Subject: Self-driving sprayer for green onions

Hello,

We are a growers' cooperative and lend machines to our members. Spraying green onions by hand takes too many people, so we want a robot sprayer that drives itself along the rows. We would take five a year.

The rows stand 900 mm apart. Ridge and leaves together are up to 400 mm wide, and leaf tips reach 350 mm above the furrow floor. The machine should treat nine rows in a pass, carry 300 litres, and put down 120 to 170 litres per 1,000 m². That area should take 17 minutes, turns included. It must work seven hours on a charge from our 48 V chargers.

Furrows are soft after rain and slope up to 10 %. On the way out of a field the machine has to pass along a 4 m track without anyone touching it. There are stakes in the fields. Hitting one at spraying speed must not bend anything, and the machine must stop by itself. People must also be able to stop it from the front, from behind and by radio.

Between farms it rides on a mini truck with a bed of 1,940 by 1,410 mm. Parts that stick out may come off with hand tools. Empty, it should weigh about 200 kg, for the sake of the ramps and the ground.

It lives outdoors, from -5 to 45 °C, and gets hosed down. The spray lines must stand 5 bar. Any tank must come out for cleaning. Our fittings are G3/4 at tanks, G1/2 in suction lines and G3/8 in pressure lines, and our field displays have a VESA 100 back.

Our own small machine shop, with two fitters, will build it and send sheet work out. There is no money for moulds or casting patterns. It should be a middle-priced machine that members can repair with ordinary parts.

Regards

# The design

**What nine rows and a 500 mm lane ask for**

Nine rows at 900 mm make 8.1 m. At 0.17 m/s that is 83 m² a minute, so 1,000 m² takes 12.1 minutes and leaves 4.9 for turns. Three nozzles to a row, 250 mm apart, make 27. At 0.45 L/min each they give 12.2 L/min, or 147 L per 1,000 m², so one filling does two such plots.

The machine straddles the middle row and runs in the furrows on both sides, 900 mm apart. Leaves leave it a lane 500 mm wide, from 200 to 700 mm off the middle. I take the full machine as 529 kg, or 5,190 N: 300 kg of liquid and an estimated 229 kg empty.

**Belts at the rear, castors in front**

Four wheels would be simplest. On 260 x 85 tyres with a contact about 100 mm long, each presses 1,300 N on 8,500 mm², which is 150 kPa. Two rubber belts, 180 mm wide and 600 mm between axles, bring this to 24 kPa even if they carry everything. So two crawlers drive and steer, and two free castors carry the front. Longer belts instead of castors would resist turning more.

A castor may take 40 % of the machine over a clod, 2,080 N. On 60 mm of trail this bends the 25 mm spindle with 125 N m, or 81 MPa, which tempered 42CrMo4, yielding above 600 MPa, bears easily. The bought wheel is rated 260 kg.

**A portal of slotted profile, with a tank over each crawler**

One 300 L tank between the sides would load two cross beams at mid-span with 131 N m each (1,470 N x 0.71 m / 8), and fill the space over the row. Two tanks of 150 L stand over the crawlers instead, and slide out sideways.

Most of the frame is 40 mm slotted 6063 profile, sawn, drilled and tapped. A welded steel frame would need jigs and paint for five machines a year. Crosses of sheet between the legs take the side load of a skid turn.

Moulded tanks need a mould, so these are PP sheet, laser-cut and welded. With 0.45 m of water the pressure is about 4.5 kPa. Five baffles 194 mm apart hold the 5 mm sides to 3.4 MPa (6 x 0.0045 x 194² / 12 / 5²). The ends span 300 mm without help, so they are 8 mm thick, at 3.2 MPa. Whether PP and its welds bear this for years at 45 °C is to be worked out. Floors fall 3 degrees to a sump.

**Drive that stays inside the lane**

A right-angle gearbox on the sprocket's own axis would stand out 128 mm from the side plate, to 697 mm off the middle, 3 mm from the leaves. So gearbox and motor sit above the belt, and an 08B chain comes down under a guard that ends at 652 mm.

A 500 W motor of 1.6 N m through 30 to 1 and 2 to 1 gives 83 N m after losses. On the belt's 95.5 mm pitch radius that is 869 N a side, 1,738 N in all.

- Wet furrow, 10 % climb: (0.2 + 0.1) x 5,190 = 1,557 N.
- Skid turn, friction 0.6: 0.6 x 5,190 x 0.6 / 4 = 467 N m, or 519 N a side. Rolling in a wet furrow adds 519 N. The sum of 1,038 N is above the rating but below the 1,571 N of the 150 N m peak.

At that peak the chain pulls 2,470 N, and the gearbox's output bearings take 4 kN. The 25 mm C45 shaft sees 49 MPa in torsion, and 69 MPa in bending from the belt's pull midway between its bearings (1,571 N x 270 mm / 4), before the belt's pre-tension and the keyways raise this; its fatigue life with them must still be calculated. Its key presses on the hub with 167 MPa (12,000 N on 3 x 24 mm).

Sprocket and idler discs are wear steel from the laser, bolted to turned hubs, so only the discs are replaced. Rollers run on sealed ball bearings behind lip seals and fixed mud shields.

**A boom that is its own pipe**

The booms hang at the rear, so the machine doesn't drive through its spray. A separate beam with a hose would add a second member to each side. A stainless pipe of 22 x 1.2 mm does both jobs. Full, it sags an estimated 55 mm at the tip; one degree of lift trims out 47 mm. At the socket this weight causes an estimated 78 MPa, against a yield point of 205 MPa; what jolts add must be worked out before release.

A self-locking actuator of 1,500 N lifts it. Level, its lever is 79 mm, so it has 118 N m against an estimated 43. At 80 degrees the lever is 33 mm, but the load has nearly gone. Its 100 mm stroke takes 17 s.

**Meeting a stake**

A shear pin would leave someone looking for a new one in the field. Here each boom's root turns on an upright pin, held straight by a spring that presses a collar on two cams. The spring's 845 N on 22 mm gives way at 18 to 19 N m. The plain pipe would yield near 79 N m (387 mm³ x 205 MPa), and an estimated 60 at its holes. These face the rear, where the boom's weight doesn't stress them but a strike does.

A tail under the collar carries a magnet. After 3 degrees of swing a switch in the root arm stops the machine. From 15 degrees of lift the tail lies between the hinge cheeks and locks the swing.

**Liquid, current and stopping**

The pump gives 22 L/min; nozzles and two agitators take 16. It sits on top, away from mud, and lifts the liquid 0.85 m where it can prime 2 m. Each tank has its own outlet valve. Both feed a suction block, through which they balance and drain. Block and manifold are milled from acetal bar.

Pump 135 W, crawlers 119 W on firm ground and all else 86 W make an estimated 340 W. Two 51.2 V, 25 Ah packs hold 2,560 Wh.

Stop buttons in front and behind, the radio, the brake releases and the boom switches share a two-channel safety relay. Computer and converter are screwed to a finned heat sink behind their box. The drives' cables come down behind the front posts. The boom hoses arch over the pivots to leave slack.

**Building it and taking it apart**

Slot nuts go into the profiles first. Each side module is built with its crawler, castor and tray; then beams join the two. Booms, rear fittings, mast, pump and boxes follow. The tanks slide in last, lifted 47 mm over the tray's lip, and then hoses are laid.

For the truck, each boom pipe comes out after one M6 screw and one hose clip. The outriggers and the 2.34 m centre pipe unbolt. The booms' trip switches are wired without plugs, so they are unscrewed first and stay with the machine. The actuators' cables unplug at the junction box, but the ties along their way have to be cut.

**Check against the brief**

- Nine rows, 147 L per 1,000 m²: met. Even wetting of tall leaves at this short distance is to be tested.
- 17 minutes: met on paper, with 4.9 minutes for turns. One takes 1.5 (48 s for 8.1 m across, 8 s to turn, 34 s for the booms), so three fit, on rows of 31 m or more.
- 300 L: met, with only 12 mm of air above the last mark.
- Lane: met while the machine runs true, with 48 mm from guard to leaves. Whether it holds that line in a soft furrow is to be tested.
- Leaf height: met while the machine stands level. Nozzle tips are 443 mm up, and 388 mm at a sagging boom's end. One degree of roll lowers that end by 68 mm, which the actuator has to make good.
- Seven hours: missed in wet furrows. New packs last 7.5 h at 340 W, but a full machine there needs 176 W at the belts alone (1,038 N x 0.17 m/s). With pump and the rest that makes 397 W, or 6.4 h before drive losses, and aged packs hold less. The packs must grow, to a size worked out from a test run in wet soil.
- 48 V chargers: not shown. The packs' 16 cells need about 57 V, through a 15 A socket; do the cooperative's chargers suit lithium iron phosphate?
- Soft furrow, 10 %: the force is enough; grip is to be tested. The narrow castors will sink first; how deep has to be calculated, and wider wheels fitted if they dig in.
- 4 m track: met, 3.4 m with booms raised.
- Stake: missed near the machine. From 1.5 m off the middle outward the boom gives way with a good static margin, and a strike at speed is to be tested. Nearer in, a strike has hardly any lever on the upright pin, and outriggers and root arms are rigid, with no switch to feel it, so the machine has to see the stake first. Sensing edges on the safety relay, in line with the boom switches so that the radio's hold-to-run contacts can bridge them to back away, must cover these parts, the beams, the castors and the crawlers with their chain guards from the front, for people's sake too. They must give by more than the stopping distance, which is to be measured.
- Three ways to stop: met. The radio receiver is bought as a set with its hand transmitter, which goes with each machine.
- Truck bed: met, 1,304 mm wide and about 1.5 m long.
- 200 kg: missed, by an estimated 29 kg, and larger packs and sensing edges will add more. The crawlers with their drives weigh most. Can the cooperative's ramps bear this? If not, stronger ones are needed.
- 5 bar: the pipe's wall sees 4 MPa; joints are to be tested.
- Tanks out, threads and VESA 100: met, except for G1/8 at the eductors; may these, inside the tanks, keep it? The level sensor's sockets are G3/4 and the pipes' flush plugs G3/8, since the usual G1/2 and G1/8 aren't the cooperative's fittings there. A tank's gauge passes the rear post with only 4 mm to spare.
- -5 to 45 °C and hosing: to be tested, above all the control box in full sun. Before frost, pump, valves and pipes must be emptied, and packs mustn't be charged below 0 °C.
- No moulds: met; no made piece is moulded or cast.
- Repair: bearings, seals, belts and chains come from catalogues and the discs from the laser, but the spray board is special and needs spares.
- Price: not costed; parts and the two fitters' hours must be added up before release.

The compass sits close to power cables. Opposed cores in these cables should cancel their field, which also needs a test.

The model that follows has neither the larger packs nor the sensing edges yet. Its release waits for them, for the sums and tests named above, and for the cooperative's answers on ramps, chargers and eductors.

design.py (build123d, millimetres) builds the pieces and their assembly, and ends with product, the parts list, where each made piece names the folder of its shop programs. Its other words: bodies: what moves as one, the first standing still; joins: how the copies of a body hold; joints: a tree, each at 0 in the pose drawn; stops: copies that meet at the end of a range; loops: pins that close a linkage; couples: gears, screws, belts and cables; followers: pushed along until they touch; rolls: how it runs on the floor; springs: their two ends; cables: drawn only; order: each copy with the way it comes from, and how far; show: about six seconds of the product at work; along: threaded on before the wire is fixed; carries: the load of its use; yearly: how many are made in a year; spec: the ratings, loads, sizes and flows of such a product; drives: what moves each axis; tools: tool points with their payload. Part 1 of 6:

FILE: design.py
"""Autonomous sprayer for green onions: a portal on two crawlers and two castors, with two tanks and two lifting booms.

x runs across the rows, y from front to rear, z up. In a side module, u runs outward from its middle.
"""
import math
from collections import defaultdict, namedtuple
from contextlib import contextmanager
from functools import cache

from build123d import *


UP, DOWN = Vector(0, 0, 1), Vector(0, 0, -1)
RIGHT, LEFT = Vector(1, 0, 0), Vector(-1, 0, 0)
REAR, FRONT = Vector(0, 1, 0), Vector(0, -1, 0)
ON, UNDER = (Align.CENTER, Align.CENTER, Align.MIN), (Align.CENTER, Align.CENTER, Align.MAX)

PITCH = {3: 0.5, 4: 0.7, 5: 0.8, 6: 1, 8: 1.25, 10: 1.5, 12: 1.75, 16: 2}  # ISO metric coarse
TAP_DRILL = {3: 2.5, 4: 3.3, 5: 4.2, 6: 5, 8: 6.8, 10: 8.5, 12: 10.2}
CLEAR = {3: 3.4, 4: 4.5, 5: 5.5, 6: 6.6, 8: 9, 10: 11, 12: 13.5}  # ISO 273, medium
PipeThread = namedtuple("PipeThread", "d pitch drill")
G18, G38 = PipeThread(9.728, 0.907, 8.8), PipeThread(16.662, 1.337, 15)  # ISO 228
G12, G34 = PipeThread(20.955, 1.814, 19), PipeThread(26.441, 1.814, 24.5)
EDGE = 0.5  # lead-in on shaft ends and bores
SLIP_FIT, SHAFT_FIT, SEAT_FIT, SPACER_PLAY = 0.04, 0.02, 0.01, 0.5  # off a pin, a keyed shaft and a bearing's seat; in a spacer's bore
PRESS_FIT, BALL_FIT = 0.04, 0.02  # interference of a taper bearing's cup or a cap, and of a ball bearing (N7)
AXLE_TAP = {8: 20, 10: 25, 12: 28}  # depth of the threads in axles' ends

# ---- Slotted aluminium profiles, slot 8
Section = namedtuple("Section", "size cells groove lip skin cavity wall web")
P40 = Section(40, 1, 13.5, 4.5, 1.8, 20.5, 1.5, 2)
P30 = Section(30, 1, 9, 2.1, 2.1, 16.5, 1.4, 1.8)
P30X60, P40X120 = P30._replace(cells=2), P40._replace(cells=3)
SLOT, NIB, PROFILE_CORNER = 8.2, 6.5, 2
CORE_TAP, COUNTERBORE = 28, 14  # depth of the M8 thread in a core; room for an M8 cap screw's head
MITRE, MITRE_SEAT, MITRE_BORE = 45, 5, 22  # a thick washer spreads a brace's screw over the webs, this far above the mitre

# ---- Portal
TRACK = 900
RAIL_U, MODULE_W = 95, 230
BODY_L, BEAM_L = 1300, 1200
TRACK_RAIL_Z, SILL_Z, TOP_RAIL_Z, BEAM_Z = 280, 520, 1120, 1160
POST_Y = (20, BODY_L - 20)
MAST_Y, BOOM_Y = 335, 1440
LEG_Y, TRACK_RAIL_Y, STRUT_Y = (800, 1220), (250, 1260), 100
FRONT_TIE_Z = {"left": 840, "right": 890}
REAR_TIE_Z, TIE_ROD_Z, TIE_ROD_L = 840, 726, 780
KNEE = 238  # how far a knee brace reaches down the post and along the beam
RAIL_X = [side * TRACK / 2 + u for side in (-1, 1) for u in (-RAIL_U, RAIL_U)]
SILL_TOP, SILL_BOTTOM, BEAM_TOP = SILL_Z + 20, SILL_Z - 20, BEAM_Z + 20
POST_L = TOP_RAIL_Z - 20 - SILL_TOP
LEG_L = SILL_BOTTOM - TRACK_RAIL_Z - 20
TIE_L = MODULE_W - 80
LEG_BRACE_T, LEG_BRACE_W, LEG_BRACE_SCREWS, LEG_BRACE_Z = 3, 34, 150, (TRACK_RAIL_Z + SILL_Z) / 2
LASH_Y = (260, 1340)  # eyes under the outer sills, for towing and lashing
SHEET, SHEET_R = 1.5, 2  # folded covers, trays and boxes
COVER_W, COVER_H, COVER_RETURN = MODULE_W + 2 * (SHEET + SHEET_R), 75, 36
BRACKET, BRACKET_WALL, BRACKET_HOLE = 28, 4, 18

# ---- Castor
KINGPIN_Y, TRAIL, WHEEL_Z = 85, 60, 130  # kingpin and trail
CASTOR_PLATE_T, CASTOR_PLATE_L = 10, 145
FORK_W, FORK_TOP, FORK_T, FORK_END_R = 100, 400, 4, 22
STRUT_RISE = LEG_L - CASTOR_PLATE_T
SWIVEL_TOP = SILL_BOTTOM - CASTOR_PLATE_T
SWIVEL_D, SWIVEL_L, SWIVEL_FLANGE, SWIVEL_FLANGE_T, SWIVEL_PILOT, SWIVEL_PCD = 62, 81, 100, 8, 56, 82
TAPER_BORE, TAPER_OD = 25, 47  # bearing 32005
SWIVEL_SHOULDERS, SWIVEL_SEAT, SWIVEL_THROAT = (-55, -15), TAPER_OD - PRESS_FIT, 41  # seats of two 32005 bearings
SPINDLE_SHANK, SPINDLE_FLANGE, SPINDLE_FLANGE_T, SPINDLE_LAND, SPINDLE_SEAT, SPINDLE_RELIEF = 25, 40, 6, 30, TAPER_BORE, 13
SPINDLE_Z = dict(foot=-119, land=20, seat=88, relief=92, tip=117)  # from the top of the fork head
WHEEL_AXLE_D, WHEEL_SPACER_D, WHEEL_SPACER_L = 20, 26, 12.4

# ---- Crawler: a 180 x 60 x 30 rubber track
BELT_W, BELT_PITCH, BELT_LINKS, BELT_TEETH = 180, 60, 30, 10
BELT_IN, BELT_OUT, AXLE_Z = 88, 104, 122  # radii of the belt's inside, its carcass and its lugs
BELT_HOLE, HORN_GAP, HORN_W, HORN_H = (30, 18), 20, 13, 22
BELT_SPAN = BELT_PITCH * (BELT_LINKS - BELT_TEETH) / 2
SPROCKET_Y = 500
IDLER_Y = SPROCKET_Y + BELT_SPAN
ROLLER_Y, ROLLER_D, ROLLER_TREAD, ROLLER_GROOVE, ROLLER_EDGE = (670, 800, 930), 90, 14, 52, 2
ROLLER_W, ROLLER_HUB, ROLLER_WAIST, ROLLER_BORE = 100, 44, 38, 28  # width over the bearings; diameters of the hub's ends, middle and bore
ROLLER_HOLE, ROLLER_HOLE_PCD, ROLLER_HOLES = 18, 64, 8
ROLLER_Z = AXLE_Z - BELT_IN + ROLLER_D / 2
BALL_BORE, BALL_OD, BALL_W, BALL_RING = 17, 35, 10, 22.8  # bearing 6003-2RS C3, whose greater clearance allows for the N7 seat
ROLLER_SEAT, BALL_FLOAT = BALL_OD - BALL_FIT, 0.3  # the second bearing stops on the axle's collar, this far short of the hub's shoulder
SEAL_W, SEAL_GAP = 7, 0.5  # lip seals, DIN 3760
LAND_D, LAND_L = 22, 13  # each seal runs on a hardened and ground inner ring IR 17 x 22 x 13, which the axle's seat centres
SHIELD_T, SHIELD_GAP = 1.2, 1  # a fixed disc before each seal keeps the soil off its lip
HUB_L = ROLLER_W + 2 * (LAND_L - SHIELD_GAP)
HUB_SHOULDER = (ROLLER_W - BALL_FLOAT) / 2 - BALL_W
AXLE_COLLAR, AXLE_SPIGOT, AXLE_HOLE = 21, 3.5, BALL_BORE + 0.2  # each end of an axle stands in its side plate
SPACER_U = ROLLER_W / 2 + LAND_L + SHIELD_T
SPACER_D, SPACER_L = 25, MODULE_W / 2 - SPACER_U
DISC_T, IDLER_T, DISC_PILOT, DISC_PCD = 12, 8, 50, 68
DISC_WINDOW_R, DISC_SPOKES, DISC_SPOKE_W = (44, 77), 6, 12
TOOTH_ROOT, TOOTH_TIP, TOOTH_R = 27, 14, 103
HUB_FLANGE, HUB_FLANGE_T, SPROCKET_HUB_L = 84, 12, 44
COLLAR_D, COLLAR_L = 44, 20
TENSION_U = (MODULE_W - COLLAR_L) / 2
BRIDGE_Y, BRIDGE_T, BRIDGE_H, BRIDGE_SCREWS, TENSION_ROD_L = 1275, 20, 50, 16, 240
BRIDGE_WINDOW = (160, 28)
IDLER_TRAVEL, GEARBOX_TRAVEL = (-40, 20), (-2, 12)  # from slack to the last of the take-up
SCRAPER_AT = (392, 227)
PLATE_T, PLATE_BOTTOM, PLATE_TOP = 4, 48, TRACK_RAIL_Z + 20
PLATE_SCREW_Y, PLATE_CORNER = (395, 620, 900, 1180), 10
EAR_W, EAR_Z, EAR_SCREWS, EAR_GAP = 136, (TRACK_RAIL_Z - 20, SILL_TOP - 2), 45, 0.5  # the steel plate that carries the gearbox
WASH_HOLE, WASH_HOLE_Y, WASH_HOLE_Z, WASH_HOLE_R = (150, 112), (712, 888), 182, 24  # mud is hosed out here, away from sprocket and idler
PLATE_U = MODULE_W / 2 + PLATE_T
DECK_T, DECK_Y = 1.5, (325, 1190)
SHAFT_D, SHAFT_U, SHAFT_KEYS = 25, (-157, 193), (0, 174)
SHAFT_SPACER_D, SHAFT_SPACER_WALL, SHAFT_SPACER_PLAY = 28, 1.2, 0.3  # tubes from the sprocket's hub to both bearings
KEY_W, KEY_H, KEY_L, KEY_SUNK, KEYWAY_TOP = 8, 7, 32, 4, 15.8  # DIN 6885
CHAIN_U, GUARD_W, GUARD_T, GUARD_R, GUARD_SEAM, GUARD_PILLAR_Z = 160, 78, 1.5, (74, 52), 0.4, (215, 325)  # the guard's upper end
GEARBOX_PCD, GEARBOX_PILOT, GEARBOX_OFFSET, GEARBOX_INPUT, MOTOR_PCD, GEAR_RATIO = 70, 40, 88, 68, 90, 30
GEARBOX_BARREL, JACK_L = 79, 60  # a jack bolt under the barrel tensions the chain
DRIVER_Y, BATTERY_Y, BATTERY_SIZE, BATTERY_SCREWS, FLANGE_T = 385, 1005, (140, 340, 165), 130, 4
PILLAR_AF, PILLAR_TAP = 10, 18

# ---- Tanks: 150 litres each
TANK_W, TANK_H, TANK_T = 310, 470, 5
TANK_L, TANK_Y, TANK_END_T, BAFFLE_PITCH = 1180, BODY_L / 2, 8, 194
BAFFLE_Y = [k * BAFFLE_PITCH for k in range(-2, 3)]
BAFFLE_Z, BAFFLE_OPENING, BAFFLE_WINDOW_Z = (25, 435), 200, (150, 395)  # from the tank's underside
FLOOR_W, FLOOR_L = TANK_W - 2 * TANK_T, TANK_L - 2 * TANK_END_T
FLOOR_FALL, FLOOR_FLAT, FLOOR_R = 3, 100, 40  # the floor falls from both ends to a flat round the sump
RUNNER_U, RUNNER_START = 82, 130  # wedges carry the floor on the sills
TANK_Z, TANK_LIFT = SILL_TOP + SHEET, 47  # lifted so far, a tank passes sideways between the tray's lip and the top rail
FILLER_Y, FILLER_HOLE, FILLER_BORE, RETURN_Y, PROBE_Y = BAFFLE_PITCH / 2, 165, 150, 480, -BAFFLE_PITCH / 2  # from the tank's middle
HATCH_HOLE, HATCH_BORE, HATCH_H, HATCH_THREAD = 104, 90, 24, 16  # the agitator's lance and eductor come out through it
HATCH_SEAL_T, HATCH_SQUEEZED, HATCH_COVER_T = 3, 2.5, 5
PROBE_HOLE, PROBE_BOSS_H, PROBE_D, PROBE_L = 36, 12, 10, 465
SUMP_D, SUMP_BORE, SUMP_H, SUMP_WELL, SUMP_EDGE = 70, 50, 22, 8, 2
GAUGE_X, GAUGE_Z, GAUGE_HOLE, GAUGE_SIZE = 60, (46, 454), 12, (20, 16)
GAUGE_FIRST, GAUGE_STEP = 90, 72.5  # a tick for each 25 litres
TRAY_L, TRAY_W, TRAY_LIP, TRAY_SCREW_Y, STRAP_Y = 1216, TANK_W + 8, 25, 600, (400, 950)
TRAY_WINDOW, TRAY_WINDOW_Y = (140, 220), (-430, -180, 180, 430)
TANK_STOP = (12, 20)  # spacers on the tray's screws, 4 clear of the tank's ends

# ---- Booms
PIPE_D, PIPE_WALL, PIPE_Z = 22, 1.2, 500
OUTRIGGER_X, OUTRIGGER_Z, OUTRIGGER_SCREWS = (380, 1125), SILL_Z - 40, (410, 580)
BOOM_POST_X, BOOM_POST_TOP, CHEEK_BOLTS, CHEEK_T = 1000, 885, (1045, 1090), 4
GUSSET_T, GUSSET_EDGE, GUSSET_SCREWS = 3, 18, ((-75, 0), (0, 0), (0, 55), (0, 110))  # from the crossing of post and outrigger
HINGE_X, HINGE_D, BOOM_LIFT = 1160, 12, 80
PIN_HEAD, PIN_RELIEF, PIN_THREAD, PIN_FLOAT = (18, 4), (6.2, 2.5), 12, 0.3  # the hinge pin: diameter and length of head and thread relief
PIN_FLATS = 14  # for a spanner
PIN_SHOULDER = P40.size + 2 * CHEEK_T + PIN_FLOAT
TOP_EYE, ROD_EYE = (41, -25), (83, 15)  # actuator pins, from the post's top and from the hinge: 400 apart when level and 300 when raised, which is the whole stroke
ARM_W, ARM_L, ARM_TOP, ARM_BOTTOM, ARM_HEEL, ARM_END = 37.5, 158, 16, -27, -20, P40.size / 2
ARM_POCKET, ARM_POCKET_FLOOR, ARM_DRAIN, CLEVIS_GAP, BUSH_OD = (55, 113), -3, 8, 21, 14
# The yellow coil at a boom's root presses a collar on two cams: the level boom gives way at 18 N m, either way, and returns; the pipe yields at 60 N m
SWING_X, BOOM_SWING, CAM_Y, CAM_R = 165, 60, 22, 12  # the upright pin, from the hinge; the cams, from that pin
SWING_CHEEK_L, SWING_SCREWS = 39, (-28, 9)
SOCKET_D, SOCKET_HEAD, SOCKET_FLOOR, SOCKET_END, SOCKET_BORE = 30, 11, 18, 171, PIPE_D + 0.2  # along the boom from the upright pin
SOCKET_THREAD, SOCKET_PITCH = 36, 1.5  # M30 x 1.5, long enough to start the nut on the free spring
KEY_SCREW_Z, KEY_SCREW_SEAT, KEY_SCREW_ROOM, KEY_SCREW_TAP = 32, 14, 11, 12  # one M6 screw keeps the pipe in, nozzles down
THRUST_W, THRUST_H, THRUST_L, THRUST_BORE = 50, 60, 32, SOCKET_D + 0.3
# A tail under the collar reaches back to the hinge. From 15 degrees of lift it lies between the hinge cheeks, and locks the swing
TAIL_END, TAIL_W, TAIL_SLOT, TAIL_SCREWS, TAIL_TAP = 18, 34, 19, (18, 34), 18
LOCK_EDGE = ((6, -28), (46, -19), (52, 8), (42, 32), (10, 32))  # of the hinge cheeks
# A switch in the root arm faces a magnet in the tail, and stops the machine when the boom has swung 3 degrees
TRIP_X, TRIP_D, TRIP_PITCH, TRIP_L, TRIP_TAP, MAGNET_L = 30, 12, 1, 52, 20, 12
SPRING_WIRE, SPRING_D, SPRING_COILS, SPRING_FREE, SPRING_L = 6, 43.5, 8, 122, 95  # 31 N/mm, 845 N as fitted
HEAD_T, HEAD_PLAY, EYE_R, EYE_PIN = 20, 0.2, 12, 6
ROW_NOZZLES, SPRAY_BAR = (-250, 0, 250), 3  # three nozzles to each row, and their pressure
CENTRE_NOZZLES = [row * TRACK + x for row in (-1, 0, 1) for x in ROW_NOZZLES]
BOOM_NOZZLES = [row * TRACK + x for row in (2, 3, 4) for x in ROW_NOZZLES]
FLUSH_HEAD, PLUG_HEAD, PLUG_SPIGOT, PLUG_D, WELD_CHAMFER = 3, 24, 12, 19.5, 1
PLUG_KEY_Z = SOCKET_FLOOR + PLUG_HEAD - KEY_SCREW_Z
BOOM_PIPE_X = (HINGE_X + SWING_X + SOCKET_FLOOR + PLUG_HEAD, 3872)
CENTRE_PIPE_X, CENTRE_PIPE_Y, PIPE_CLAMP_X = 1172, BOOM_Y + 85, (460, 860)
BOOM_INLET_X, CENTRE_INLET_X, NOZZLE_HOLE, INLET_HOLE = 1520, 50, 5, 6
Pipe = namedtuple("Pipe", "length nozzles inlet")
BOOM_PIPE = Pipe(BOOM_PIPE_X[1] - BOOM_PIPE_X[0], [x - BOOM_PIPE_X[0] for x in BOOM_NOZZLES], BOOM_INLET_X - BOOM_PIPE_X[0])
CENTRE_PIPE = Pipe(2 * CENTRE_PIPE_X, [CENTRE_PIPE_X + x for x in CENTRE_NOZZLES], CENTRE_PIPE_X + CENTRE_INLET_X)
TIP_SLEEVE = (3650, 160, 28)  # from x, length, diameter
MANIFOLD_SIZE, MANIFOLD_PORTS, MANIFOLD_GALLERY, MANIFOLD_SCREW, PORT_TAP = (160, 40, 60), (-55, 0, 55), 10, (27.5, 18), 12
MANIFOLD_AT = Vector(TRACK / 2, BODY_L + 20, REAR_TIE_Z - MANIFOLD_SCREW[1])
BLOCK_SIZE, BLOCK_PORTS, BLOCK_INLET, BLOCK_SCREW = (140, 40, 70), (0, 48), 36, (27.5, 20)  # the suction block
BLOCK_GALLERY, BLOCK_GALLERY_Z, BLOCK_END_PORT = 16, -15, 17
BLOCK_AT = Vector(TRACK / 2, BOOM_Y - 20 - BLOCK_SIZE[1] / 2, SILL_Z - BLOCK_SCREW[1])

# ---- On top of the portal
BOX_POST_X, SCANNER_POST_X, MAST_X, DISPLAY_POST_X = -250, 85, 115, RAIL_X[2]
BOX_RAIL_Z, SCANNER_ARM_Z, SCANNER_ARM_X = 1543, 1715, -40
SCANNER_X, SCANNER_TILT, SCANNER_SHELF, SCANNER_SCREWS, BRACKET_T = 45, 25, 70, 20, 2
SCANNER_FOOT_SIZE, SCANNER_FOOT_SCREWS = (34, 60), 15
DISPLAY_AT, DISPLAY_SIZE, DISPLAY_PLATE_T, DISPLAY_SCREWS, VESA, VESA_SINK = (328, 1680), (198, 345, 40), 10, 30, 100, 9
CONDUIT_D, CONDUIT_BORE, CONDUIT_Z, CONDUIT_TIE_Z = 25, 20, (1232, 1492), (1290, 1440)  # the display's cable runs up beside its post
CONDUIT_OFF = P40.size / 2 + math.sqrt(CONDUIT_D ** 2 - SLOT ** 2) / 2  # from the post's middle: it lies on the edges of the slot
PUMP_DECK_X, PUMP_DECK_SCREWS, DECK_PLATE_T = (376, 596), (425, 580), 4
GUARD_POST_X, GUARD_POST_Y, STRAINER_Z, STRAINER_SCREWS = (393, 537), 87, 1302, 25
BOWL_HOLE = 62  # the strainer's bowl and screen come off downward through the deck
PUMP_AT, PUMP_FEET = (490, 205), (104, 90)
LAMP_X, COMPASS_X = -480, -478
CAMERA_SCREWS, CAMERA_REACH = 22.5, 33
Case = namedtuple("Case", "x z w h depth pillars")  # middle, lid size, depth of the shell, pitch of the corner pillars
CONTROL, JUNCTION = Case(-137, 1349, 320, 244, 170, (274, 194)), Case(127, 1362, 200, 220, 110, (152, 180))
LID_LIP, LID_OVERLAP, GASKET_T, GASKET_SQUEEZED, GASKET_W, CORNER_GAP, CORNER_BEAD = 18, 8, 6, 4, 10, 0.3, 6  # the rim lands in the middle of the gasket
BOX_PLATE_X, BOX_PLATE_Z, BOX_PLATE_SCREW_Z, MOUNT_H, MOUNT_STUD = (-290, 218), (1238, 1466), (1300, 1400), 15, 18
BOX_WINDOW_X, BOX_WINDOW_Z = (-230, 20), (1270, 1436)  # the heat sink passes here
BOX_Y = MAST_Y - 15 - DECK_PLATE_T - MOUNT_H
STOP_AT, START_AT, BUTTON_HOLE = (-101, 50), (-96, -57), 22.3  # on the control box's lid
SOCKETS = [(x, y) for y in (66, -34) for x in (-76, -47, -18, 18, 47, 76)]
GLANDS = [(x, depth) for depth in (92, 132) for x in (-60, -25, 10, 45, 80, 115)] + [(x, 52) for x in (-62, -38, -14, 28)]  # in the control box's floor
DATA_SOCKETS = {"scanner": 2, "display": 3, "camera": 8}  # these of the holes take a socket in place of a gland
LINK_GLAND, VENT, M16_HOLE = (-55, 50), (55, 50), 16.2  # the vent lies in the floor of either box
SIDE_FITTINGS = {"Isolator": (-68, 115), "Charge socket": (0, 115)}  # height and depth in the control box's left wall
Device = namedtuple("Device", "x y w h high")
DEVICES = {"Converter": Device(78, 73, 74, 70, 32), "Branch fuse block": Device(-14, 75, 56, 44, 32),
           "Computer": Device(66, -10, 120, 90, 50), "Pump driver": Device(0, -82, 90, 40, 28),
           "Contactor": Device(-88, 70, 44, 48, 56), "Fuse block": Device(-72, -10, 90, 44, 32), "Main contactor": Device(-94, -76, 44, 48, 56),
           "Precharge unit": Device(-53, 28, 24, 26, 30), "Safety relay": Device(94, -82, 50, 44, 70)}
# Computer and converter stand on heat paste, and are screwed through the back wall to a heat sink in the box's shade
SINK_X, SINK_Y, SINK_W, SINK_BASE, SINK_FINS, FIN_PITCH, FIN_T, FIN_H = 66, (-66, 82), 150, 6, 14, 11, 2, 40
DEVICE_EAR, CLINCH_HOLE, STANDOFF_HOLE, STANDOFF_L = 7, 5.4, 4.2, 8
BOARD_SIZE, BOARD_T, BOARD_R, BOARD_HOLE = (170, 150), 1.6, 3, 3.2
BOARD_HOLES = [(x, y) for x in (-80, 0, 80) for y in (-70, 0, 70) if x or y]
BOARD_PLUGS = [(x, y) for y in (64, -64) for x in (-62, -37, -12, 13, 38, 63)]
BOARD_SUPPLY = (-77, -30)

# ---- Bought units: mounting sizes, and where their hoses and cables start
SUCTION_BORE, FEED_BORE, SECTION_BORE = 19, 13, 9  # from the tanks to the pump; from the pump and the relief valve; to the pipes and the jets
HOSE_D = {SUCTION_BORE: 25, FEED_BORE: 19, SECTION_BORE: 14}
BARB_L, HOSE_CLIP_W, HOSE_CLIP_T, HOSE_SQUEEZE = 26, 9, 0.7, 0.2
HOSE_Z = BLOCK_AT.Z + BLOCK_GALLERY_Z
ELBOW_D, ELBOW_DROP, ELBOW_REACH = 34, TANK_Z - SUMP_H - HOSE_Z, 28
OUTLET_D, OUTLET_L, OUTLET_BORE, OUTLET_BALL, OUTLET_STEM = 36, 46, 16, 26, 8  # the ball valve under each tank
OUTLET_NECK, OUTLET_LEVER = 44, (52, 12, 6)  # from its axis to its lever; the lever's length, width and thickness
MOTOR_D, MOTOR_L, MOTOR_CASE_L, MOTOR_FLANGE, MOTOR_FLANGE_T, MOTOR_PILOT, MOTOR_SHAFT = 76, 187, 115, 80, 10, 60, 14
MOTOR_LEADS, MOTOR_LEAD_R = {"phases": 92, "brake": 126, "encoder": 148, "release": 170}, 54  # behind the flange, and from the axis
OUTPUT_D, OUTPUT_L, OUTPUT_KEY, OUTPUT_KEY_TOP, INPUT_D = 20, 50, 6, 12.8, 30
RELEASE_X, RELEASE_D, RELEASE_L, RELEASE_TURN = 28, 6, 42, 60  # the lever that lifts the brake, so that a dead machine can be towed
RELEASE_FLAG, RELEASE_SWITCH = 12, (20, 10, 8)  # a flag on its spindle holds a switch in the stop circuit shut, only while the brake can close
SIGNAL_D, POWER_D, BOSS_H, PLUG_L = 12, 23, 10, 42  # M12 and M23 plugs, in sockets that stand out of a case
DRIVER_SIZE = (150, 110, 48)
DRIVER_SOCKETS = {"supply": (POWER_D, -57, -10), "signal": (SIGNAL_D, -48, -42), "phases": (POWER_D, 45, 30), "encoder": (SIGNAL_D, -45, 30)}
COMPUTER_SOCKETS = {"left": (-48, 25), "scanner": (-24, 25), "camera": (0, 25), "display": (24, 25), "right": (48, 25)}
BATTERY_SOCKET, DISPLAY_SOCKET, ANTENNA_JACK = (-46, 100), (-80, -20), (-48, -15)
TIE_BAND, TIE_T, STRAP_W, STRAP_T = 4.8, 1.2, 25, 1.5
CLAMP_RING, CLAMP_SCREW, SADDLE_RISE, RETURN_RISE, JET_L = 32, (24, 20), 34, 24, 450
NOZZLE_BACK, NOZZLE_DROP, NOZZLE_THREAD = 22, 38, 8
JET_FOOT, JET_ORIFICE, EDUCTOR_L = 20, 1.4, 62
TEE_W, TEE_L, TEE_H, TEE_GALLERY_Z, TEE_BARBS = 22, 42, 48, 16, {"right": -9, "left": 13}  # a branch to each tank's agitator
TAP_Z, TAP_BORE, TAP_BALL, TAP_STEM, TAP_NECK, TAP_LEVER = 30, 6, 11, 5, 16, (30, 8, 5)  # the ball tap in each branch
STRAINER_HEAD, STRAINER_PORTS, STRAINER_PORT_Z = (85, 58, 70), (-20, 20), 33
PUMP_AXIS, PUMP_MOTOR, PUMP_HEAD = 56, (90, -92, 65), (100, 58)  # height of the axis; motor diameter, from, to; head size, length
FILTER_H, SENSOR_H, RELIEF_H, VALVE_BODY_H, VALVE_COIL_L = 110, 68, 70, 50, 58
SCANNER_SIZE, ANTENNA_SIZE, LAMP_SIZE, CAMERA_SIZE = (50, 50, 66), (32, 58), (34, 160), (90, 26, 25)
COMPASS_SIZE, RECEIVER_SIZE, STATION_SIZE, EAR = (70, 40, 28), (75, 36, 125), (68, 68, 53), 8
SOCKET_L, GLAND_L = (9, 10), (8, 25)  # inside and outside the wall
PLUG_THREAD, PLUG_BEND, PLUG_ARM = 9, 26, 29

# ---- Lengths of profile: counterbores and holes as (distance from the start, side that the screw enters), cores tapped at either end
Bar = namedtuple("Bar", "section length counterbores holes taps", defaults=((), (), ()))
BOTH = ("start", "end")
SILL = Bar(P40, BOOM_Y - 20, [(POST_Y[1], "-X"), *[(y, "+X") for y in LEG_Y]], [(POST_Y[0], "+X")], ("end",))
TOP_RAIL = Bar(P40, BODY_L, holes=[(y, "+X") for y in POST_Y], taps=("start",))
TRACK_RAIL = Bar(P40, TRACK_RAIL_Y[1] - TRACK_RAIL_Y[0], [(y - TRACK_RAIL_Y[0], "-X") for y in LEG_Y], [(SPROCKET_Y - TRACK_RAIL_Y[0], "+X")])
FRONT_POST = Bar(P40, POST_L, taps=BOTH)
REAR_POST = Bar(P40, POST_L, [(REAR_TIE_Z - SILL_TOP, "+X")], [(TIE_ROD_Z - SILL_TOP, "+X")], BOTH)
LEG = Bar(P40, LEG_L, taps=BOTH)
SILL_TIE = Bar(P40, TIE_L)
FRONT_TIE = Bar(P30X60, TIE_L)
REAR_TIE = Bar(P40, TIE_L, taps=BOTH)
CROSS_BEAM = Bar(P40, BEAM_L, [(BEAM_L / 2 + x, "+X") for x in RAIL_X])
MAST_BEAM_SCREWS = [x for x in RAIL_X if x != DISPLAY_POST_X]
MAST_BEAM = Bar(P40, BEAM_L, [(BEAM_L / 2 + x, "-X") for x in (BOX_POST_X, SCANNER_POST_X, MAST_X, DISPLAY_POST_X)],
                [(BEAM_L / 2 + x, "-X") for x in MAST_BEAM_SCREWS])
SCRAPER_BAR = Bar(P30, MODULE_W, taps=BOTH)
FORK_HEAD = Bar(P40X120, FORK_W, taps=BOTH)
OUTRIGGER = Bar(P40, OUTRIGGER_X[1] - OUTRIGGER_X[0], [(BOOM_POST_X - OUTRIGGER_X[0], "-X")],
                [*[(x - OUTRIGGER_X[0], "-X") for x in OUTRIGGER_SCREWS], *[(x - OUTRIGGER_X[0], "+Y") for x in CHEEK_BOLTS]], ("end",))
BOOM_POST = Bar(P40, BOOM_POST_TOP - OUTRIGGER_Z - 20, taps=BOTH)
BOX_POST = Bar(P30, 400, [(BOX_RAIL_Z - BEAM_TOP, "-X")], taps=("start",))
SCANNER_POST = Bar(P30, SCANNER_ARM_Z - 15 - BEAM_TOP, taps=BOTH)
MAST = Bar(P30, 610, taps=BOTH)
DISPLAY_POST = Bar(P40, 560, [(BOX_RAIL_Z - BEAM_TOP, "+X")], [(DISPLAY_AT[1] + z - BEAM_TOP, "+Y") for z in (-DISPLAY_SCREWS, DISPLAY_SCREWS)], ("start",))
LONG_BOX_RAIL = Bar(P30, SCANNER_POST_X - BOX_POST_X - 30, taps=("start",))
SHORT_BOX_RAIL = Bar(P30, DISPLAY_POST_X - MAST_X - 35, taps=("end",))
SCANNER_ARM = Bar(P30, SCANNER_POST_X + 15 - SCANNER_ARM_X, [(SCANNER_POST_X - SCANNER_ARM_X, "+X")])
GUARD_POST = Bar(P30, 220, taps=("start",))
SIDES_OF_BAR = {"+X": RIGHT, "-X": LEFT, "+Y": REAR}
# Mitred braces: the mitre at each end leans this way about y
Brace = namedtuple("Brace", "section length mitres")
KNEE_BRACE = Brace(P30, KNEE * math.sqrt(2), (MITRE, -MITRE))
STRUT = Brace(P40, STRUT_RISE * math.sqrt(2), (MITRE, MITRE))

# ---- Chain drive: 08B-1 chain, 15 teeth to 30
CHAIN_PITCH, CHAIN_LINKS, CHAIN_TEETH = 12.7, 64, (15, 30)
CHAIN_ROLLER, CHAIN_INSIDE, CHAIN_INNER, CHAIN_OUTER, CHAIN_PIN, CHAIN_PIN_L, CHAIN_PLATE_H = 8.51, 7.75, 11.3, 14.5, 4.45, 17, 11.8  # ISO 606
CHAIN_R = [CHAIN_PITCH / 2 / math.sin(math.pi / teeth) for teeth in CHAIN_TEETH]


def chain_layout():
    """Centre distance and lean of the runs at which the chain closes."""
    centres = CHAIN_PITCH * CHAIN_LINKS / 3
    for _ in range(8):
        lean = math.asin((CHAIN_R[0] - CHAIN_R[1]) / centres)
        wrapped = CHAIN_TEETH[0] * (0.5 + lean / math.pi) + CHAIN_TEETH[1] * (0.5 - lean / math.pi)
        centres = (CHAIN_LINKS - wrapped) * CHAIN_PITCH / 2 / math.cos(lean)
    return centres, lean


CHAIN_CENTRES, CHAIN_LEAN = chain_layout()
CHAIN_RUN = CHAIN_CENTRES * math.cos(CHAIN_LEAN) / CHAIN_PITCH  # pitches in a straight run
GEARBOX_Z = AXLE_Z + CHAIN_CENTRES
# Each sprocket's keyway lies under a tooth gap that holds a roller: degrees from straight down toward the rear
PINION_TURN = 90 - math.degrees(CHAIN_LEAN)
SHAFT_TURN = PINION_TURN - (math.ceil(CHAIN_RUN) - CHAIN_RUN) * 360 / CHAIN_TEETH[1]


# ======== Shapes that several pieces share ========

def frame(origin, z=UP, x=None):
    """A place from its origin and the directions of its z and x."""
    z = Vector(z)
    return Location(Plane(origin=origin, z_dir=z, x_dir=x or (RIGHT if abs(z.normalized().X) < 0.9 else REAR)))


def ring(diameter, count=4, start=45):
    """Points on a bolt circle."""
    turns = [math.radians(start + 360 * k / count) for k in range(count)]
    return [(diameter / 2 * math.cos(turn), diameter / 2 * math.sin(turn)) for turn in turns]


def corners(wide, high):
    """The corners of a rectangle about the origin."""
    return [(x * wide / 2, y * high / 2) for x in (-1, 1) for y in (-1, 1)]


def revolved(*points):
    """A round body from its half section, given as (radius, z)."""
    with BuildPart() as body:
        with BuildSketch(Plane.XZ):
            Polygon(*points, align=None)
        revolve(axis=Axis.Z)
    return body.part


def drill_point(diameter):
    """Length of a 118 degree drill's point."""
    return diameter / 2 / math.tan(math.radians(59))


def tapped_hole(d, depth):
    """A blind thread below z = 0, in a hole that is drilled three pitches deeper."""
    core, drilled = TAP_DRILL[d], depth + 3 * PITCH[d]
    return revolved((0, 0), (d / 2, 0), (d / 2, -depth), (core / 2, -depth), (core / 2, -drilled), (0, -drilled - drill_point(core)))


def flange(length, height, thickness, radius, angle=90, wider=0):
    """A folded wall whose bend starts on the y axis; past the bend it may be wider at both ends."""
    outside = radius + thickness
    with BuildPart() as wall:
        with BuildSketch(Plane.YZ):
            Rectangle(length, thickness, align=(Align.CENTER, Align.MIN))
        revolve(axis=Axis((0, 0, outside), (0, -1, 0)), revolution_arc=angle)
        with Locations(Pos(0, 0, outside) * Rot(0, -angle, 0) * Pos(0, 0, -outside)):
            Box(height - outside, length + 2 * wider, thickness, align=(Align.MIN, Align.CENTER, Align.MIN))
    return wall.part


def folded_tray(wide, long, high, ends=True):
    """A floor with walls folded up on two sides or on all four, by its outside sizes."""
    bend = SHEET + SHEET_R
    floor = (wide - 2 * bend, long - 2 * bend * ends)
    wider = (SHEET_R - CORNER_GAP) * ends
    with BuildPart() as tray:
        Box(*floor, SHEET, align=ON)
        with PolarLocations(floor[0] / 2, 2):
            add(flange(floor[1], high, SHEET, SHEET_R, wider=wider))
        if ends:
            with PolarLocations(floor[1] / 2, 2, 90):
                add(flange(floor[0], high, SHEET, SHEET_R, wider=wider))
    return tray.part


def cores(section):
    """Where a profile's cores lie along its x."""
    return [(k - (section.cells - 1) / 2) * section.size for k in range(section.cells)]


@cache
def profile_section(section):
    """A slotted profile: a groove in each face of each cell, hollow corners and a core for an M8 thread."""
    half, room, web = section.size / 2, section.cavity / 2, section.web / math.sqrt(2)
    core, lip, skin = half - section.groove, half - section.lip, half - section.skin
    nib = [(lip, NIB), (skin, NIB)] if skin > lip else []
    groove = [(half + 1, SLOT / 2), (lip, SLOT / 2), *nib, (skin, room), (room + web, room), (core, core - web)]
    chamber = [(half - core, core - web), (half - room - section.wall, room + section.wall - web), (half - room - section.wall, half - section.wall)]
    chamber += [(-x, y) for x, y in reversed(chamber)]
    hollow = half - room - 2 * section.wall
    with BuildSketch() as profile:
        RectangleRounded(section.size * section.cells, section.size, PROFILE_CORNER)
        ends = [Location((cores(section)[0], 0), 180), Location((cores(section)[-1], 0), 0)]
        with Locations(*ends, *[Location((x, 0), turn) for x in cores(section) for turn in (90, 270)]):
            Polygon(*groove, *[(x, -y) for x, y in reversed(groove)], align=None, mode=Mode.SUBTRACT)
        inset = 2 * section.wall + hollow
        with Locations(*corners(section.size * section.cells - inset, section.size - inset)):
            Rectangle(hollow, hollow, mode=Mode.SUBTRACT)
        for x in cores(section)[1:]:
            with Locations((x - half, 0)):
                Polygon(*chamber, *[(x, -y) for x, y in reversed(chamber)], align=None, mode=Mode.SUBTRACT)
        with Locations(*[(x, 0) for x in cores(section)]):
            Circle(TAP_DRILL[8] / 2, mode=Mode.SUBTRACT)
    return profile.sketch


def profile_bar(bar):
    """A length of profile along z, with its counterbores, holes and tapped cores."""
    def entry(distance, side):
        return frame(SIDES_OF_BAR[side] * bar.section.size / 2 + UP * distance, SIDES_OF_BAR[side])

    with BuildPart() as piece:
        extrude(profile_section(bar.section), amount=bar.length)
        for distance, side in bar.counterbores:
            with Locations(entry(distance, side)):
                Cylinder(COUNTERBORE / 2, bar.section.groove, align=UNDER, mode=Mode.SUBTRACT)
        for distance, side in (*bar.counterbores, *bar.holes):
            with Locations(entry(distance, side)):
                Cylinder(CLEAR[8] / 2, bar.section.size, align=UNDER, mode=Mode.SUBTRACT)
        for end in bar.taps:
            with Locations(*[(x, 0, CORE_TAP / 2 if end == "start" else bar.length - CORE_TAP / 2) for x in cores(bar.section)]):
                Cylinder(4, CORE_TAP, mode=Mode.SUBTRACT)
    return piece.part


def mitre_faces(brace):
    """The middle of each mitre, with z pointing into the brace."""
    return [Pos(0, 0, 0) * Rot(0, -brace.mitres[0], 0), Pos(0, 0, brace.length) * Rot(0, 180 - brace.mitres[1], 0)]


def mitred_brace(brace):
    """A profile mitred at both ends, with a counterbored screw hole square to each mitre."""
    size = brace.section.size
    with BuildPart() as piece:
        extrude(Pos(0, 0, -size) * profile_section(brace.section), amount=brace.length + 2 * size)
        with Locations(*mitre_faces(brace)):
            Box(4 * size, 4 * size, 2 * size, align=UNDER, mode=Mode.SUBTRACT)
            Cylinder(CLEAR[8] / 2, size, align=ON, mode=Mode.SUBTRACT)
            with Locations((0, 0, MITRE_SEAT)):
                Cylinder(MITRE_BORE / 2, size, align=ON, mode=Mode.SUBTRACT)
    return piece.part


def hexagon_pillar(length):
    """Hexagon bar, tapped M6 at both ends."""
    with BuildPart() as pillar:
        with BuildSketch():
            RegularPolygon(PILLAR_AF / 2, 6, major_radius=False)
        extrude(amount=length)
        with Locations(frame((0, 0, 0), DOWN), frame((0, 0, length))):
            add(tapped_hole(6, PILLAR_TAP), mode=Mode.SUBTRACT)
    return pillar.part


def rims(builder, radius, *levels):
    """The round edges of one radius at the given heights."""
    return [edge for edge in builder.edges().filter_by(GeomType.CIRCLE)
            if abs(edge.radius - radius) < 1e-4 and any(abs(edge.arc_center.Z - z) < 1e-4 for z in levels)]


def drill_through(diameter, *points):
    """Holes through the sketch that is being drawn."""
    with Locations(*points):
        Circle(diameter / 2, mode=Mode.SUBTRACT)


# ======== Portal ========

def make_sill():
    return profile_bar(SILL)


def make_top_rail():
    return profile_bar(TOP_RAIL)


def make_track_rail():
    return profile_bar(TRACK_RAIL)


def make_front_post():
    return profile_bar(FRONT_POST)


def make_rear_post():
    return profile_bar(REAR_POST)


def make_leg():
    return profile_bar(LEG)


def make_sill_tie():
    return profile_bar(SILL_TIE)


def make_front_tie():
    return profile_bar(FRONT_TIE)


def make_rear_tie():
    return profile_bar(REAR_TIE)


def make_cross_beam():
    return profile_bar(CROSS_BEAM)


def make_mast_beam():
    return profile_bar(MAST_BEAM)


def make_knee_brace():
    return mitred_brace(KNEE_BRACE)


def make_strut():
    return mitred_brace(STRUT)


def make_leg_brace():
    """A cross between two legs, which holds the crawler upright in a skid turn."""
    wide, high = 2 * RAIL_U, LEG_BRACE_SCREWS
    with BuildPart() as cross:
        with BuildSketch() as outline:
            for sign in (-1, 1):
                SlotCenterToCenter(math.hypot(wide, high), LEG_BRACE_W, rotation=sign * math.degrees(math.atan2(high, wide)))
            fillet([corner for corner in outline.vertices() if math.hypot(corner.X, corner.Y) < LEG_BRACE_W], 10)
            drill_through(CLEAR[8], *corners(wide, high))
        extrude(amount=LEG_BRACE_T)
    return cross.part


def make_corner_cover():
    """The yellow cover over the front ends of a module's top rails."""
    with BuildPart() as cover:
        add(folded_tray(COVER_W, COVER_H, COVER_RETURN, ends=False))
        with Locations(*[(u, COVER_H / 2 - 20) for u in (-RAIL_U, RAIL_U)]):
            Hole(CLEAR[8] / 2)
    return cover.part


# ======== Castor ========

def make_castor_plate():
    """Ties the sills together at the front and carries the swivel."""
    with BuildPart() as plate:
        with BuildSketch():
            RectangleRounded(MODULE_W, CASTOR_PLATE_L, 5, align=(Align.CENTER, Align.MIN))
            drill_through(CLEAR[8], *[(u, y) for u in (-RAIL_U, RAIL_U) for y in (POST_Y[0], STRUT_Y)])
            drill_through(CLEAR[8], *[(u, POST_Y[0]) for u in (-TIE_L / 3, TIE_L / 3)])
            with Locations((0, KINGPIN_Y)):
                Circle(SWIVEL_PILOT / 2 + 0.2, mode=Mode.SUBTRACT)
                drill_through(CLEAR[8], *ring(SWIVEL_PCD))
        extrude(amount=CASTOR_PLATE_T)
    return plate.part


def make_swivel_housing():
    """Flanged housing for two 32005 taper roller bearings, a lip seal below and a grease cap above."""
    low, high = SWIVEL_SHOULDERS
    with BuildPart() as housing:
        Cylinder(SWIVEL_D / 2, SWIVEL_L, align=UNDER)
        Cylinder(SWIVEL_FLANGE / 2, SWIVEL_FLANGE_T, align=UNDER)
        Cylinder(SWIVEL_PILOT / 2, CASTOR_PLATE_T, align=ON)
        Hole(SWIVEL_THROAT / 2)
        with Locations(frame((0, 0, low), DOWN), frame((0, 0, high))):
            Cylinder(SWIVEL_SEAT / 2, SWIVEL_L, align=ON, mode=Mode.SUBTRACT)
        chamfer(rims(housing, SWIVEL_SEAT / 2, -SWIVEL_L, CASTOR_PLATE_T) + rims(housing, SWIVEL_PILOT / 2, CASTOR_PLATE_T), EDGE)
        chamfer(rims(housing, SWIVEL_D / 2, -SWIVEL_L) + rims(housing, SWIVEL_FLANGE / 2, -SWIVEL_FLANGE_T), 2 * EDGE)
        with Locations(*ring(SWIVEL_PCD)):
            Hole(CLEAR[8] / 2)
    return housing.part


def make_swivel_spindle():
    """From quenched and tempered bar. It stands in the fork head; above its flange lie the seal's land, both bearing seats and the M16 thread."""
    z, shank, seat = SPINDLE_Z, (SPINDLE_SHANK - SLIP_FIT) / 2, (SPINDLE_SEAT - SEAT_FIT) / 2
    with BuildPart() as spindle:
        Cylinder(shank, -z["foot"], align=UNDER)
        for radius, top in ((SPINDLE_FLANGE / 2, SPINDLE_FLANGE_T), (SPINDLE_LAND / 2, z["land"]), (seat, z["seat"]), (SPINDLE_RELIEF / 2, z["relief"])):
            Cylinder(radius, top, align=ON)
        with Locations((0, 0, z["relief"])):
            Cylinder(8, z["tip"] - z["relief"], align=ON)
        chamfer(rims(spindle, shank, z["foot"]) + rims(spindle, seat, z["seat"]) + rims(spindle, SPINDLE_LAND / 2, z["land"]), EDGE)
        chamfer(rims(spindle, 8, z["tip"]), 3 * EDGE)
        with Locations(frame((0, 0, z["foot"]), DOWN)):
            add(tapped_hole(12, AXLE_TAP[12]), mode=Mode.SUBTRACT)
    return spindle.part


def make_fork_head():
    """A short 40 x 120 profile, reamed for the spindle."""
    with BuildPart() as head:
        add(profile_bar(FORK_HEAD))
        with Locations(frame((0, 0, FORK_W / 2), RIGHT)):
            Hole(SPINDLE_SHANK / 2)
    return head.part


def make_fork_plate():
    """x runs rearward from the kingpin, y up from the top of the fork head."""
    axle, depth = (TRAIL, WHEEL_Z - FORK_TOP), P40X120.size * P40X120.cells
    with BuildPart() as plate:
        with BuildSketch() as outline:
            Polygon((-22, 0), (-22, -depth - 10), (TRAIL - FORK_END_R, axle[1] - FORK_END_R), (TRAIL + FORK_END_R, axle[1] - FORK_END_R),
                    (TRAIL + FORK_END_R, axle[1] + 45), (34, -depth + 20), (22, 0), align=None)
            fillet(outline.vertices(), 12)
            drill_through(CLEAR[8], *[(0, z - depth / 2) for z in cores(P40X120)])
            drill_through(CLEAR[10], axle)
        extrude(amount=FORK_T)
    return plate.part


def make_wheel_axle():
    radius = (WHEEL_AXLE_D - SLIP_FIT) / 2
    with BuildPart() as axle:
        Cylinder(radius, FORK_W)
        chamfer(axle.edges().filter_by(GeomType.CIRCLE), EDGE)
        with Locations(frame((0, 0, -FORK_W / 2), DOWN), frame((0, 0, FORK_W / 2))):
            add(tapped_hole(10, AXLE_TAP[10]), mode=Mode.SUBTRACT)
    return axle.part


def make_wheel_spacer():
    with BuildPart() as spacer:
        Cylinder(WHEEL_SPACER_D / 2, WHEEL_SPACER_L, align=ON)
        chamfer(spacer.edges().filter_by(GeomType.CIRCLE), EDGE)
        Hole((WHEEL_AXLE_D + SPACER_PLAY) / 2)
    return spacer.part


# ======== Crawler ========

def adjusting_slot(travel, width, rotation=0):
    """A slot in the sketch that is being drawn, from one end of a travel to the other."""
    with Locations(Vector(sum(travel) / 2, 0).rotate(Axis.Z, rotation)):
        SlotCenterToCenter(travel[1] - travel[0], width, rotation=rotation, mode=Mode.SUBTRACT)


def track_plate(outer):
    """A crawler's side plate, drawn in the robot's y and z; the gearbox plate stands in a notch of the outer one."""
    nose, tail = SCRAPER_AT[0] - 22, BRIDGE_Y + 15
    front, rear, floor = SPROCKET_Y - EAR_W / 2 - EAR_GAP, SPROCKET_Y + EAR_W / 2 + EAR_GAP, EAR_Z[0] - EAR_GAP
    notch = [(rear, PLATE_TOP), (rear, floor), (front, floor), (front, PLATE_TOP)] if outer else []
    with BuildPart() as plate:
        with BuildSketch() as outline:
            Polygon((nose, PLATE_TOP), (nose, 200), (SPROCKET_Y - 60, PLATE_BOTTOM), (1000, PLATE_BOTTOM), (tail, AXLE_Z - 34), (tail, AXLE_Z + 34),
                    (LEG_Y[1] + 20, PLATE_TOP), *notch, align=None)
            fillet(outline.vertices(), PLATE_CORNER)
            with Locations(*[(y, WASH_HOLE_Z) for y in WASH_HOLE_Y]):
                RectangleRounded(*WASH_HOLE, WASH_HOLE_R, mode=Mode.SUBTRACT)
            drill_through(CLEAR[8], SCRAPER_AT, *[(y, TRACK_RAIL_Z) for y in PLATE_SCREW_Y], *[(BRIDGE_Y, AXLE_Z + z) for z in (-BRIDGE_SCREWS, BRIDGE_SCREWS)])
            drill_through(AXLE_HOLE, *[(y, ROLLER_Z) for y in ROLLER_Y])
            with Locations((IDLER_Y, AXLE_Z)):
                adjusting_slot(IDLER_TRAVEL, AXLE_HOLE)
            with Locations((SPROCKET_Y, AXLE_Z)):  # UCFL205 bearing unit
                Circle(20, mode=Mode.SUBTRACT)
                drill_through(CLEAR[12], *ring(UNIT_E, 2, 0))
            if outer:
                drill_through(CLEAR[6], (SPROCKET_Y, GUARD_PILLAR_Z[0]))
        extrude(amount=PLATE_T)
    return plate.part


def make_inner_track_plate():
    return track_plate(outer=False)


def make_outer_track_plate():
    return track_plate(outer=True)


def make_gearbox_plate():
    """Steel, from the track rail to the sill; the gearbox slides up its slots to tension the chain."""
    with BuildPart() as plate:
        with BuildSketch():
            with Locations((SPROCKET_Y, sum(EAR_Z) / 2)):
                RectangleRounded(EAR_W, EAR_Z[1] - EAR_Z[0], PLATE_CORNER)
            drill_through(CLEAR[8], *[(SPROCKET_Y + y, z) for y in (-EAR_SCREWS, EAR_SCREWS) for z in (TRACK_RAIL_Z, SILL_Z)])
            drill_through(CLEAR[6], (SPROCKET_Y, GUARD_PILLAR_Z[1]))
            with Locations((SPROCKET_Y, GEARBOX_Z)):
                adjusting_slot(GEARBOX_TRAVEL, GEARBOX_PILOT + 0.4, 90)
                with Locations(*ring(GEARBOX_PCD)):
                    adjusting_slot(GEARBOX_TRAVEL, CLEAR[6], 90)
        extrude(amount=PLATE_T)
    return plate.part


def make_crawler_deck():
    """Keeps the belt's mud off the driver, the motor and the battery."""
    with BuildPart() as deck:
        with BuildSketch() as outline:
            with Locations((0, sum(DECK_Y) / 2)):
                Rectangle(MODULE_W - 2, DECK_Y[1] - DECK_Y[0])
            with Locations(*[(u, LEG_Y[0]) for u in (-RAIL_U, RAIL_U)]):
                Rectangle(46, 46, mode=Mode.SUBTRACT)
            fillet(outline.vertices(), 3)
            drill_through(CLEAR[6], *[(u, y) for u in (-RAIL_U, RAIL_U) for y in (DRIVER_Y, BATTERY_Y - BATTERY_SCREWS, BATTERY_Y + BATTERY_SCREWS)])
            drill_through(CLEAR[8], *[(u, SPROCKET_Y) for u in (-RAIL_U, RAIL_U)])
        extrude(amount=DECK_T)
    return deck.part


def make_scraper_bar():
    return profile_bar(SCRAPER_BAR)


def disc_windows():
    """The openings between a disc's spokes."""
    with BuildSketch() as windows:
        Circle(DISC_WINDOW_R[1])
        Circle(DISC_WINDOW_R[0], mode=Mode.SUBTRACT)
        with PolarLocations(0, DISC_SPOKES):
            Rectangle(BELT_IN, DISC_SPOKE_W, align=(Align.MIN, Align.CENTER), mode=Mode.SUBTRACT)
        fillet(windows.vertices(), 6)
    return windows.sketch


def track_disc(thickness, toothed):
    """The sprocket runs between the belt's horns, with its teeth in the drive holes; an idler's two discs run outside them, on the belt's lands."""
    root = math.sqrt(BELT_IN ** 2 - TOOTH_ROOT ** 2 / 4)
    with BuildPart() as disc:
        with BuildSketch():
            Circle(BELT_IN)
            if toothed:
                with PolarLocations(0, BELT_TEETH, 180 / BELT_TEETH):
                    Polygon((root - 5, -TOOTH_ROOT / 2), (root, -TOOTH_ROOT / 2), (TOOTH_R, -TOOTH_TIP / 2), (TOOTH_R, TOOTH_TIP / 2),
                            (root, TOOTH_ROOT / 2), (root - 5, TOOTH_ROOT / 2), align=None)
            Circle(DISC_PILOT / 2 + 0.15, mode=Mode.SUBTRACT)
            drill_through(CLEAR[8], *ring(DISC_PCD))
            add(disc_windows(), mode=Mode.SUBTRACT)
        extrude(amount=thickness)
    return disc.part

def make_sprocket_disc():
    return track_disc(DISC_T, toothed=True)


def make_idler_disc():
    return track_disc(IDLER_T, toothed=False)


def make_sprocket_hub():
    """Keyed to the drive shaft; z = 0 is the middle of the belt."""
    ends = (-SPROCKET_HUB_L / 2, SPROCKET_HUB_L / 2)
    with BuildPart() as hub:
        Cylinder(DISC_PILOT / 2, SPROCKET_HUB_L)
        with Locations((0, 0, DISC_T / 2)):
            Cylinder(HUB_FLANGE / 2, HUB_FLANGE_T, align=ON)
        Hole(SHAFT_D / 2)
        chamfer(rims(hub, DISC_PILOT / 2, *ends) + rims(hub, SHAFT_D / 2, *ends), EDGE)
        Box(KEYWAY_TOP, KEY_W, 200, align=(Align.MIN, Align.CENTER, Align.CENTER), mode=Mode.SUBTRACT)
        with Locations(*ring(DISC_PCD)):
            Hole(4)
    return hub.part


def shaft_spacer_length():
    return PLATE_U + UNIT_I - UNIT_SHORT - SPROCKET_HUB_L / 2 - SHAFT_SPACER_PLAY


def make_shaft_spacer():
    """One on each side keeps the sprocket in line with the idler."""
    with BuildPart() as spacer:
        Cylinder(SHAFT_SPACER_D / 2, shaft_spacer_length(), align=ON)
        Hole(SHAFT_SPACER_D / 2 - SHAFT_SPACER_WALL)
    return spacer.part


def bearing_bores():
    """The room in a roller or idler hub: at each end a seat for a 6003 and the lip seal outside it, and a clear bore between."""
    half, seat = HUB_L / 2, ROLLER_SEAT / 2
    end = [(ROLLER_BORE / 2, HUB_SHOULDER), (seat, HUB_SHOULDER), (seat, half - EDGE), (seat + EDGE, half), (0, half)]
    return revolved(*end, *[(r, -z) for r, z in reversed(end)])


def make_idler_hub():
    """A flange for each disc; the belt's horns pass between them."""
    with BuildPart() as hub:
        Cylinder(DISC_PILOT / 2, HUB_L)
        chamfer(hub.edges().filter_by(GeomType.CIRCLE), EDGE)
        with Locations(*[(0, 0, side * (ROLLER_GROOVE - HUB_FLANGE_T) / 2) for side in (-1, 1)]):
            Cylinder(HUB_FLANGE / 2, HUB_FLANGE_T)
        add(bearing_bores(), mode=Mode.SUBTRACT)
        with Locations(*ring(DISC_PCD)):
            Hole(4)
    return hub.part


def make_track_roller():
    """Two treads that run on either side of the belt's horns."""
    half = ROLLER_GROOVE / 2 + ROLLER_TREAD
    with BuildPart() as roller:
        Cylinder(ROLLER_HUB / 2, HUB_L)
        Cylinder(ROLLER_D / 2, 2 * half)
        chamfer(rims(roller, ROLLER_D / 2, -half, half), ROLLER_EDGE)
        chamfer(rims(roller, ROLLER_HUB / 2, -HUB_L / 2, HUB_L / 2), EDGE)
        Cylinder(ROLLER_D, ROLLER_GROOVE, mode=Mode.SUBTRACT)
        Cylinder(ROLLER_WAIST / 2, ROLLER_GROOVE)
        add(bearing_bores(), mode=Mode.SUBTRACT)
        with Locations(*ring(ROLLER_HOLE_PCD, ROLLER_HOLES)):
            Hole(ROLLER_HOLE / 2)
    return roller.part


def make_roller_axle():
    """From quenched and tempered bar. Its screws clamp side plates, spacers, shields, seal lands and inner rings against its collar."""
    seat, half = (BALL_BORE - SEAT_FIT) / 2, MODULE_W / 2 + AXLE_SPIGOT
    with BuildPart() as axle:
        Cylinder(seat, 2 * half)
        chamfer(axle.edges().filter_by(GeomType.CIRCLE), EDGE)
        Cylinder(AXLE_COLLAR / 2, ROLLER_W - 2 * BALL_W)
        with Locations(frame((0, 0, -half), DOWN), frame((0, 0, half))):
            add(tapped_hole(8, AXLE_TAP[8]), mode=Mode.SUBTRACT)
    return axle.part


def make_mud_shield():
    with BuildPart() as shield:
        Cylinder(ROLLER_HUB / 2, SHIELD_T, align=ON)
        Hole(AXLE_HOLE / 2)
    return shield.part


def make_roller_spacer():
    with BuildPart() as spacer:
        Cylinder(SPACER_D / 2, SPACER_L, align=ON)
        chamfer(spacer.edges().filter_by(GeomType.CIRCLE), EDGE)
        Hole((BALL_BORE + SPACER_PLAY) / 2)
    return spacer.part


def make_tension_collar():
    """The idler's spacer; the tension rod screws into its collar."""
    with BuildPart() as collar:
        Cylinder(SPACER_D / 2, SPACER_L, align=ON)
        with Locations((0, 0, SPACER_L)):
            Cylinder(COLLAR_D / 2, COLLAR_L, align=UNDER)
        chamfer(rims(collar, SPACER_D / 2, 0) + rims(collar, COLLAR_D / 2, SPACER_L, SPACER_L - COLLAR_L), EDGE)
        Hole((BALL_BORE + SPACER_PLAY) / 2)
        with Locations(frame((0, 0, TENSION_U - SPACER_U), RIGHT)):
            Cylinder(4, COLLAR_D, align=ON, mode=Mode.SUBTRACT)
    return collar.part


def bridge_window():
    with BuildSketch(Plane.YZ) as window:
        RectangleRounded(BRIDGE_WINDOW[1], BRIDGE_WINDOW[0], 10)
    return window.sketch


def make_tension_bridge():
    """Spans the side plates behind the idler and takes the pull of both tension rods."""
    with BuildPart() as bridge:
        Box(BRIDGE_T, BRIDGE_H, MODULE_W)
        extrude(bridge_window(), amount=BRIDGE_T, both=True, mode=Mode.SUBTRACT)
        with Locations(*[frame((0, 0, u), RIGHT) for u in (-TENSION_U, TENSION_U)]):
            Hole(CLEAR[8] / 2)
        with Locations(*[frame(Vector(0, y, 0) + way * MODULE_W / 2, way) for way in (UP, DOWN) for y in (-BRIDGE_SCREWS, BRIDGE_SCREWS)]):
            add(tapped_hole(8, AXLE_TAP[8]), mode=Mode.SUBTRACT)
    return bridge.part


def make_drive_shaft():
    """25 h7, with DIN 6885 keyways for the track sprocket and the chain wheel."""
    with BuildPart() as shaft:
        with Locations((0, 0, SHAFT_U[0])):
            Cylinder((SHAFT_D - SHAFT_FIT) / 2, SHAFT_U[1] - SHAFT_U[0], align=ON)
        chamfer(shaft.edges().filter_by(GeomType.CIRCLE), 2 * EDGE)
        with BuildSketch(Plane.YZ.offset(SHAFT_D / 2 - KEY_SUNK)):
            with Locations(*[(0, u) for u in SHAFT_KEYS]):
                SlotOverall(KEY_L, KEY_W, rotation=90)
        extrude(amount=KEY_SUNK, mode=Mode.SUBTRACT)
    return shaft.part


def guard_outline(inset=0):
    """Round the chain wheel at the origin and the pinion above it."""
    big, small = GUARD_R[0] - inset, GUARD_R[1] - inset
    rise = (big - small) / CHAIN_CENTRES
    across = math.sqrt(1 - rise ** 2)
    low, high = (big * across, big * rise), (small * across, CHAIN_CENTRES + small * rise)
    with BuildSketch() as outline:
        with BuildLine():
            Line(low, high)
            ThreePointArc(high, (0, CHAIN_CENTRES + small), (-high[0], high[1]))
            Line((-high[0], high[1]), (-low[0], low[1]))
            ThreePointArc((-low[0], low[1]), (0, -big), low)
        make_face()
    return outline.sketch


def make_chain_guard_face():
    with BuildPart() as face:
        extrude(guard_outline(), amount=GUARD_T, dir=UP)
        with Locations(*[(0, z - AXLE_Z) for z in GUARD_PILLAR_Z]):
            Hole(CLEAR[6] / 2)
    return face.part


def make_chain_guard_band():
    """A strip rolled round both sprockets; its ends meet in the middle of one side."""
    lean = math.degrees(math.asin((GUARD_R[0] - GUARD_R[1]) / CHAIN_CENTRES))
    with BuildPart() as band:
        extrude(guard_outline(), amount=GUARD_W, dir=UP)
        extrude(guard_outline(GUARD_T), amount=GUARD_W, dir=UP, mode=Mode.SUBTRACT)
        with Locations(Location((0, CHAIN_CENTRES / 2), lean)):
            Box(GUARD_R[0], GUARD_SEAM, GUARD_W, align=(Align.MIN, Align.CENTER, Align.MIN), mode=Mode.SUBTRACT)
    return band.part


def make_guard_pillar():
    return hexagon_pillar(GUARD_W)
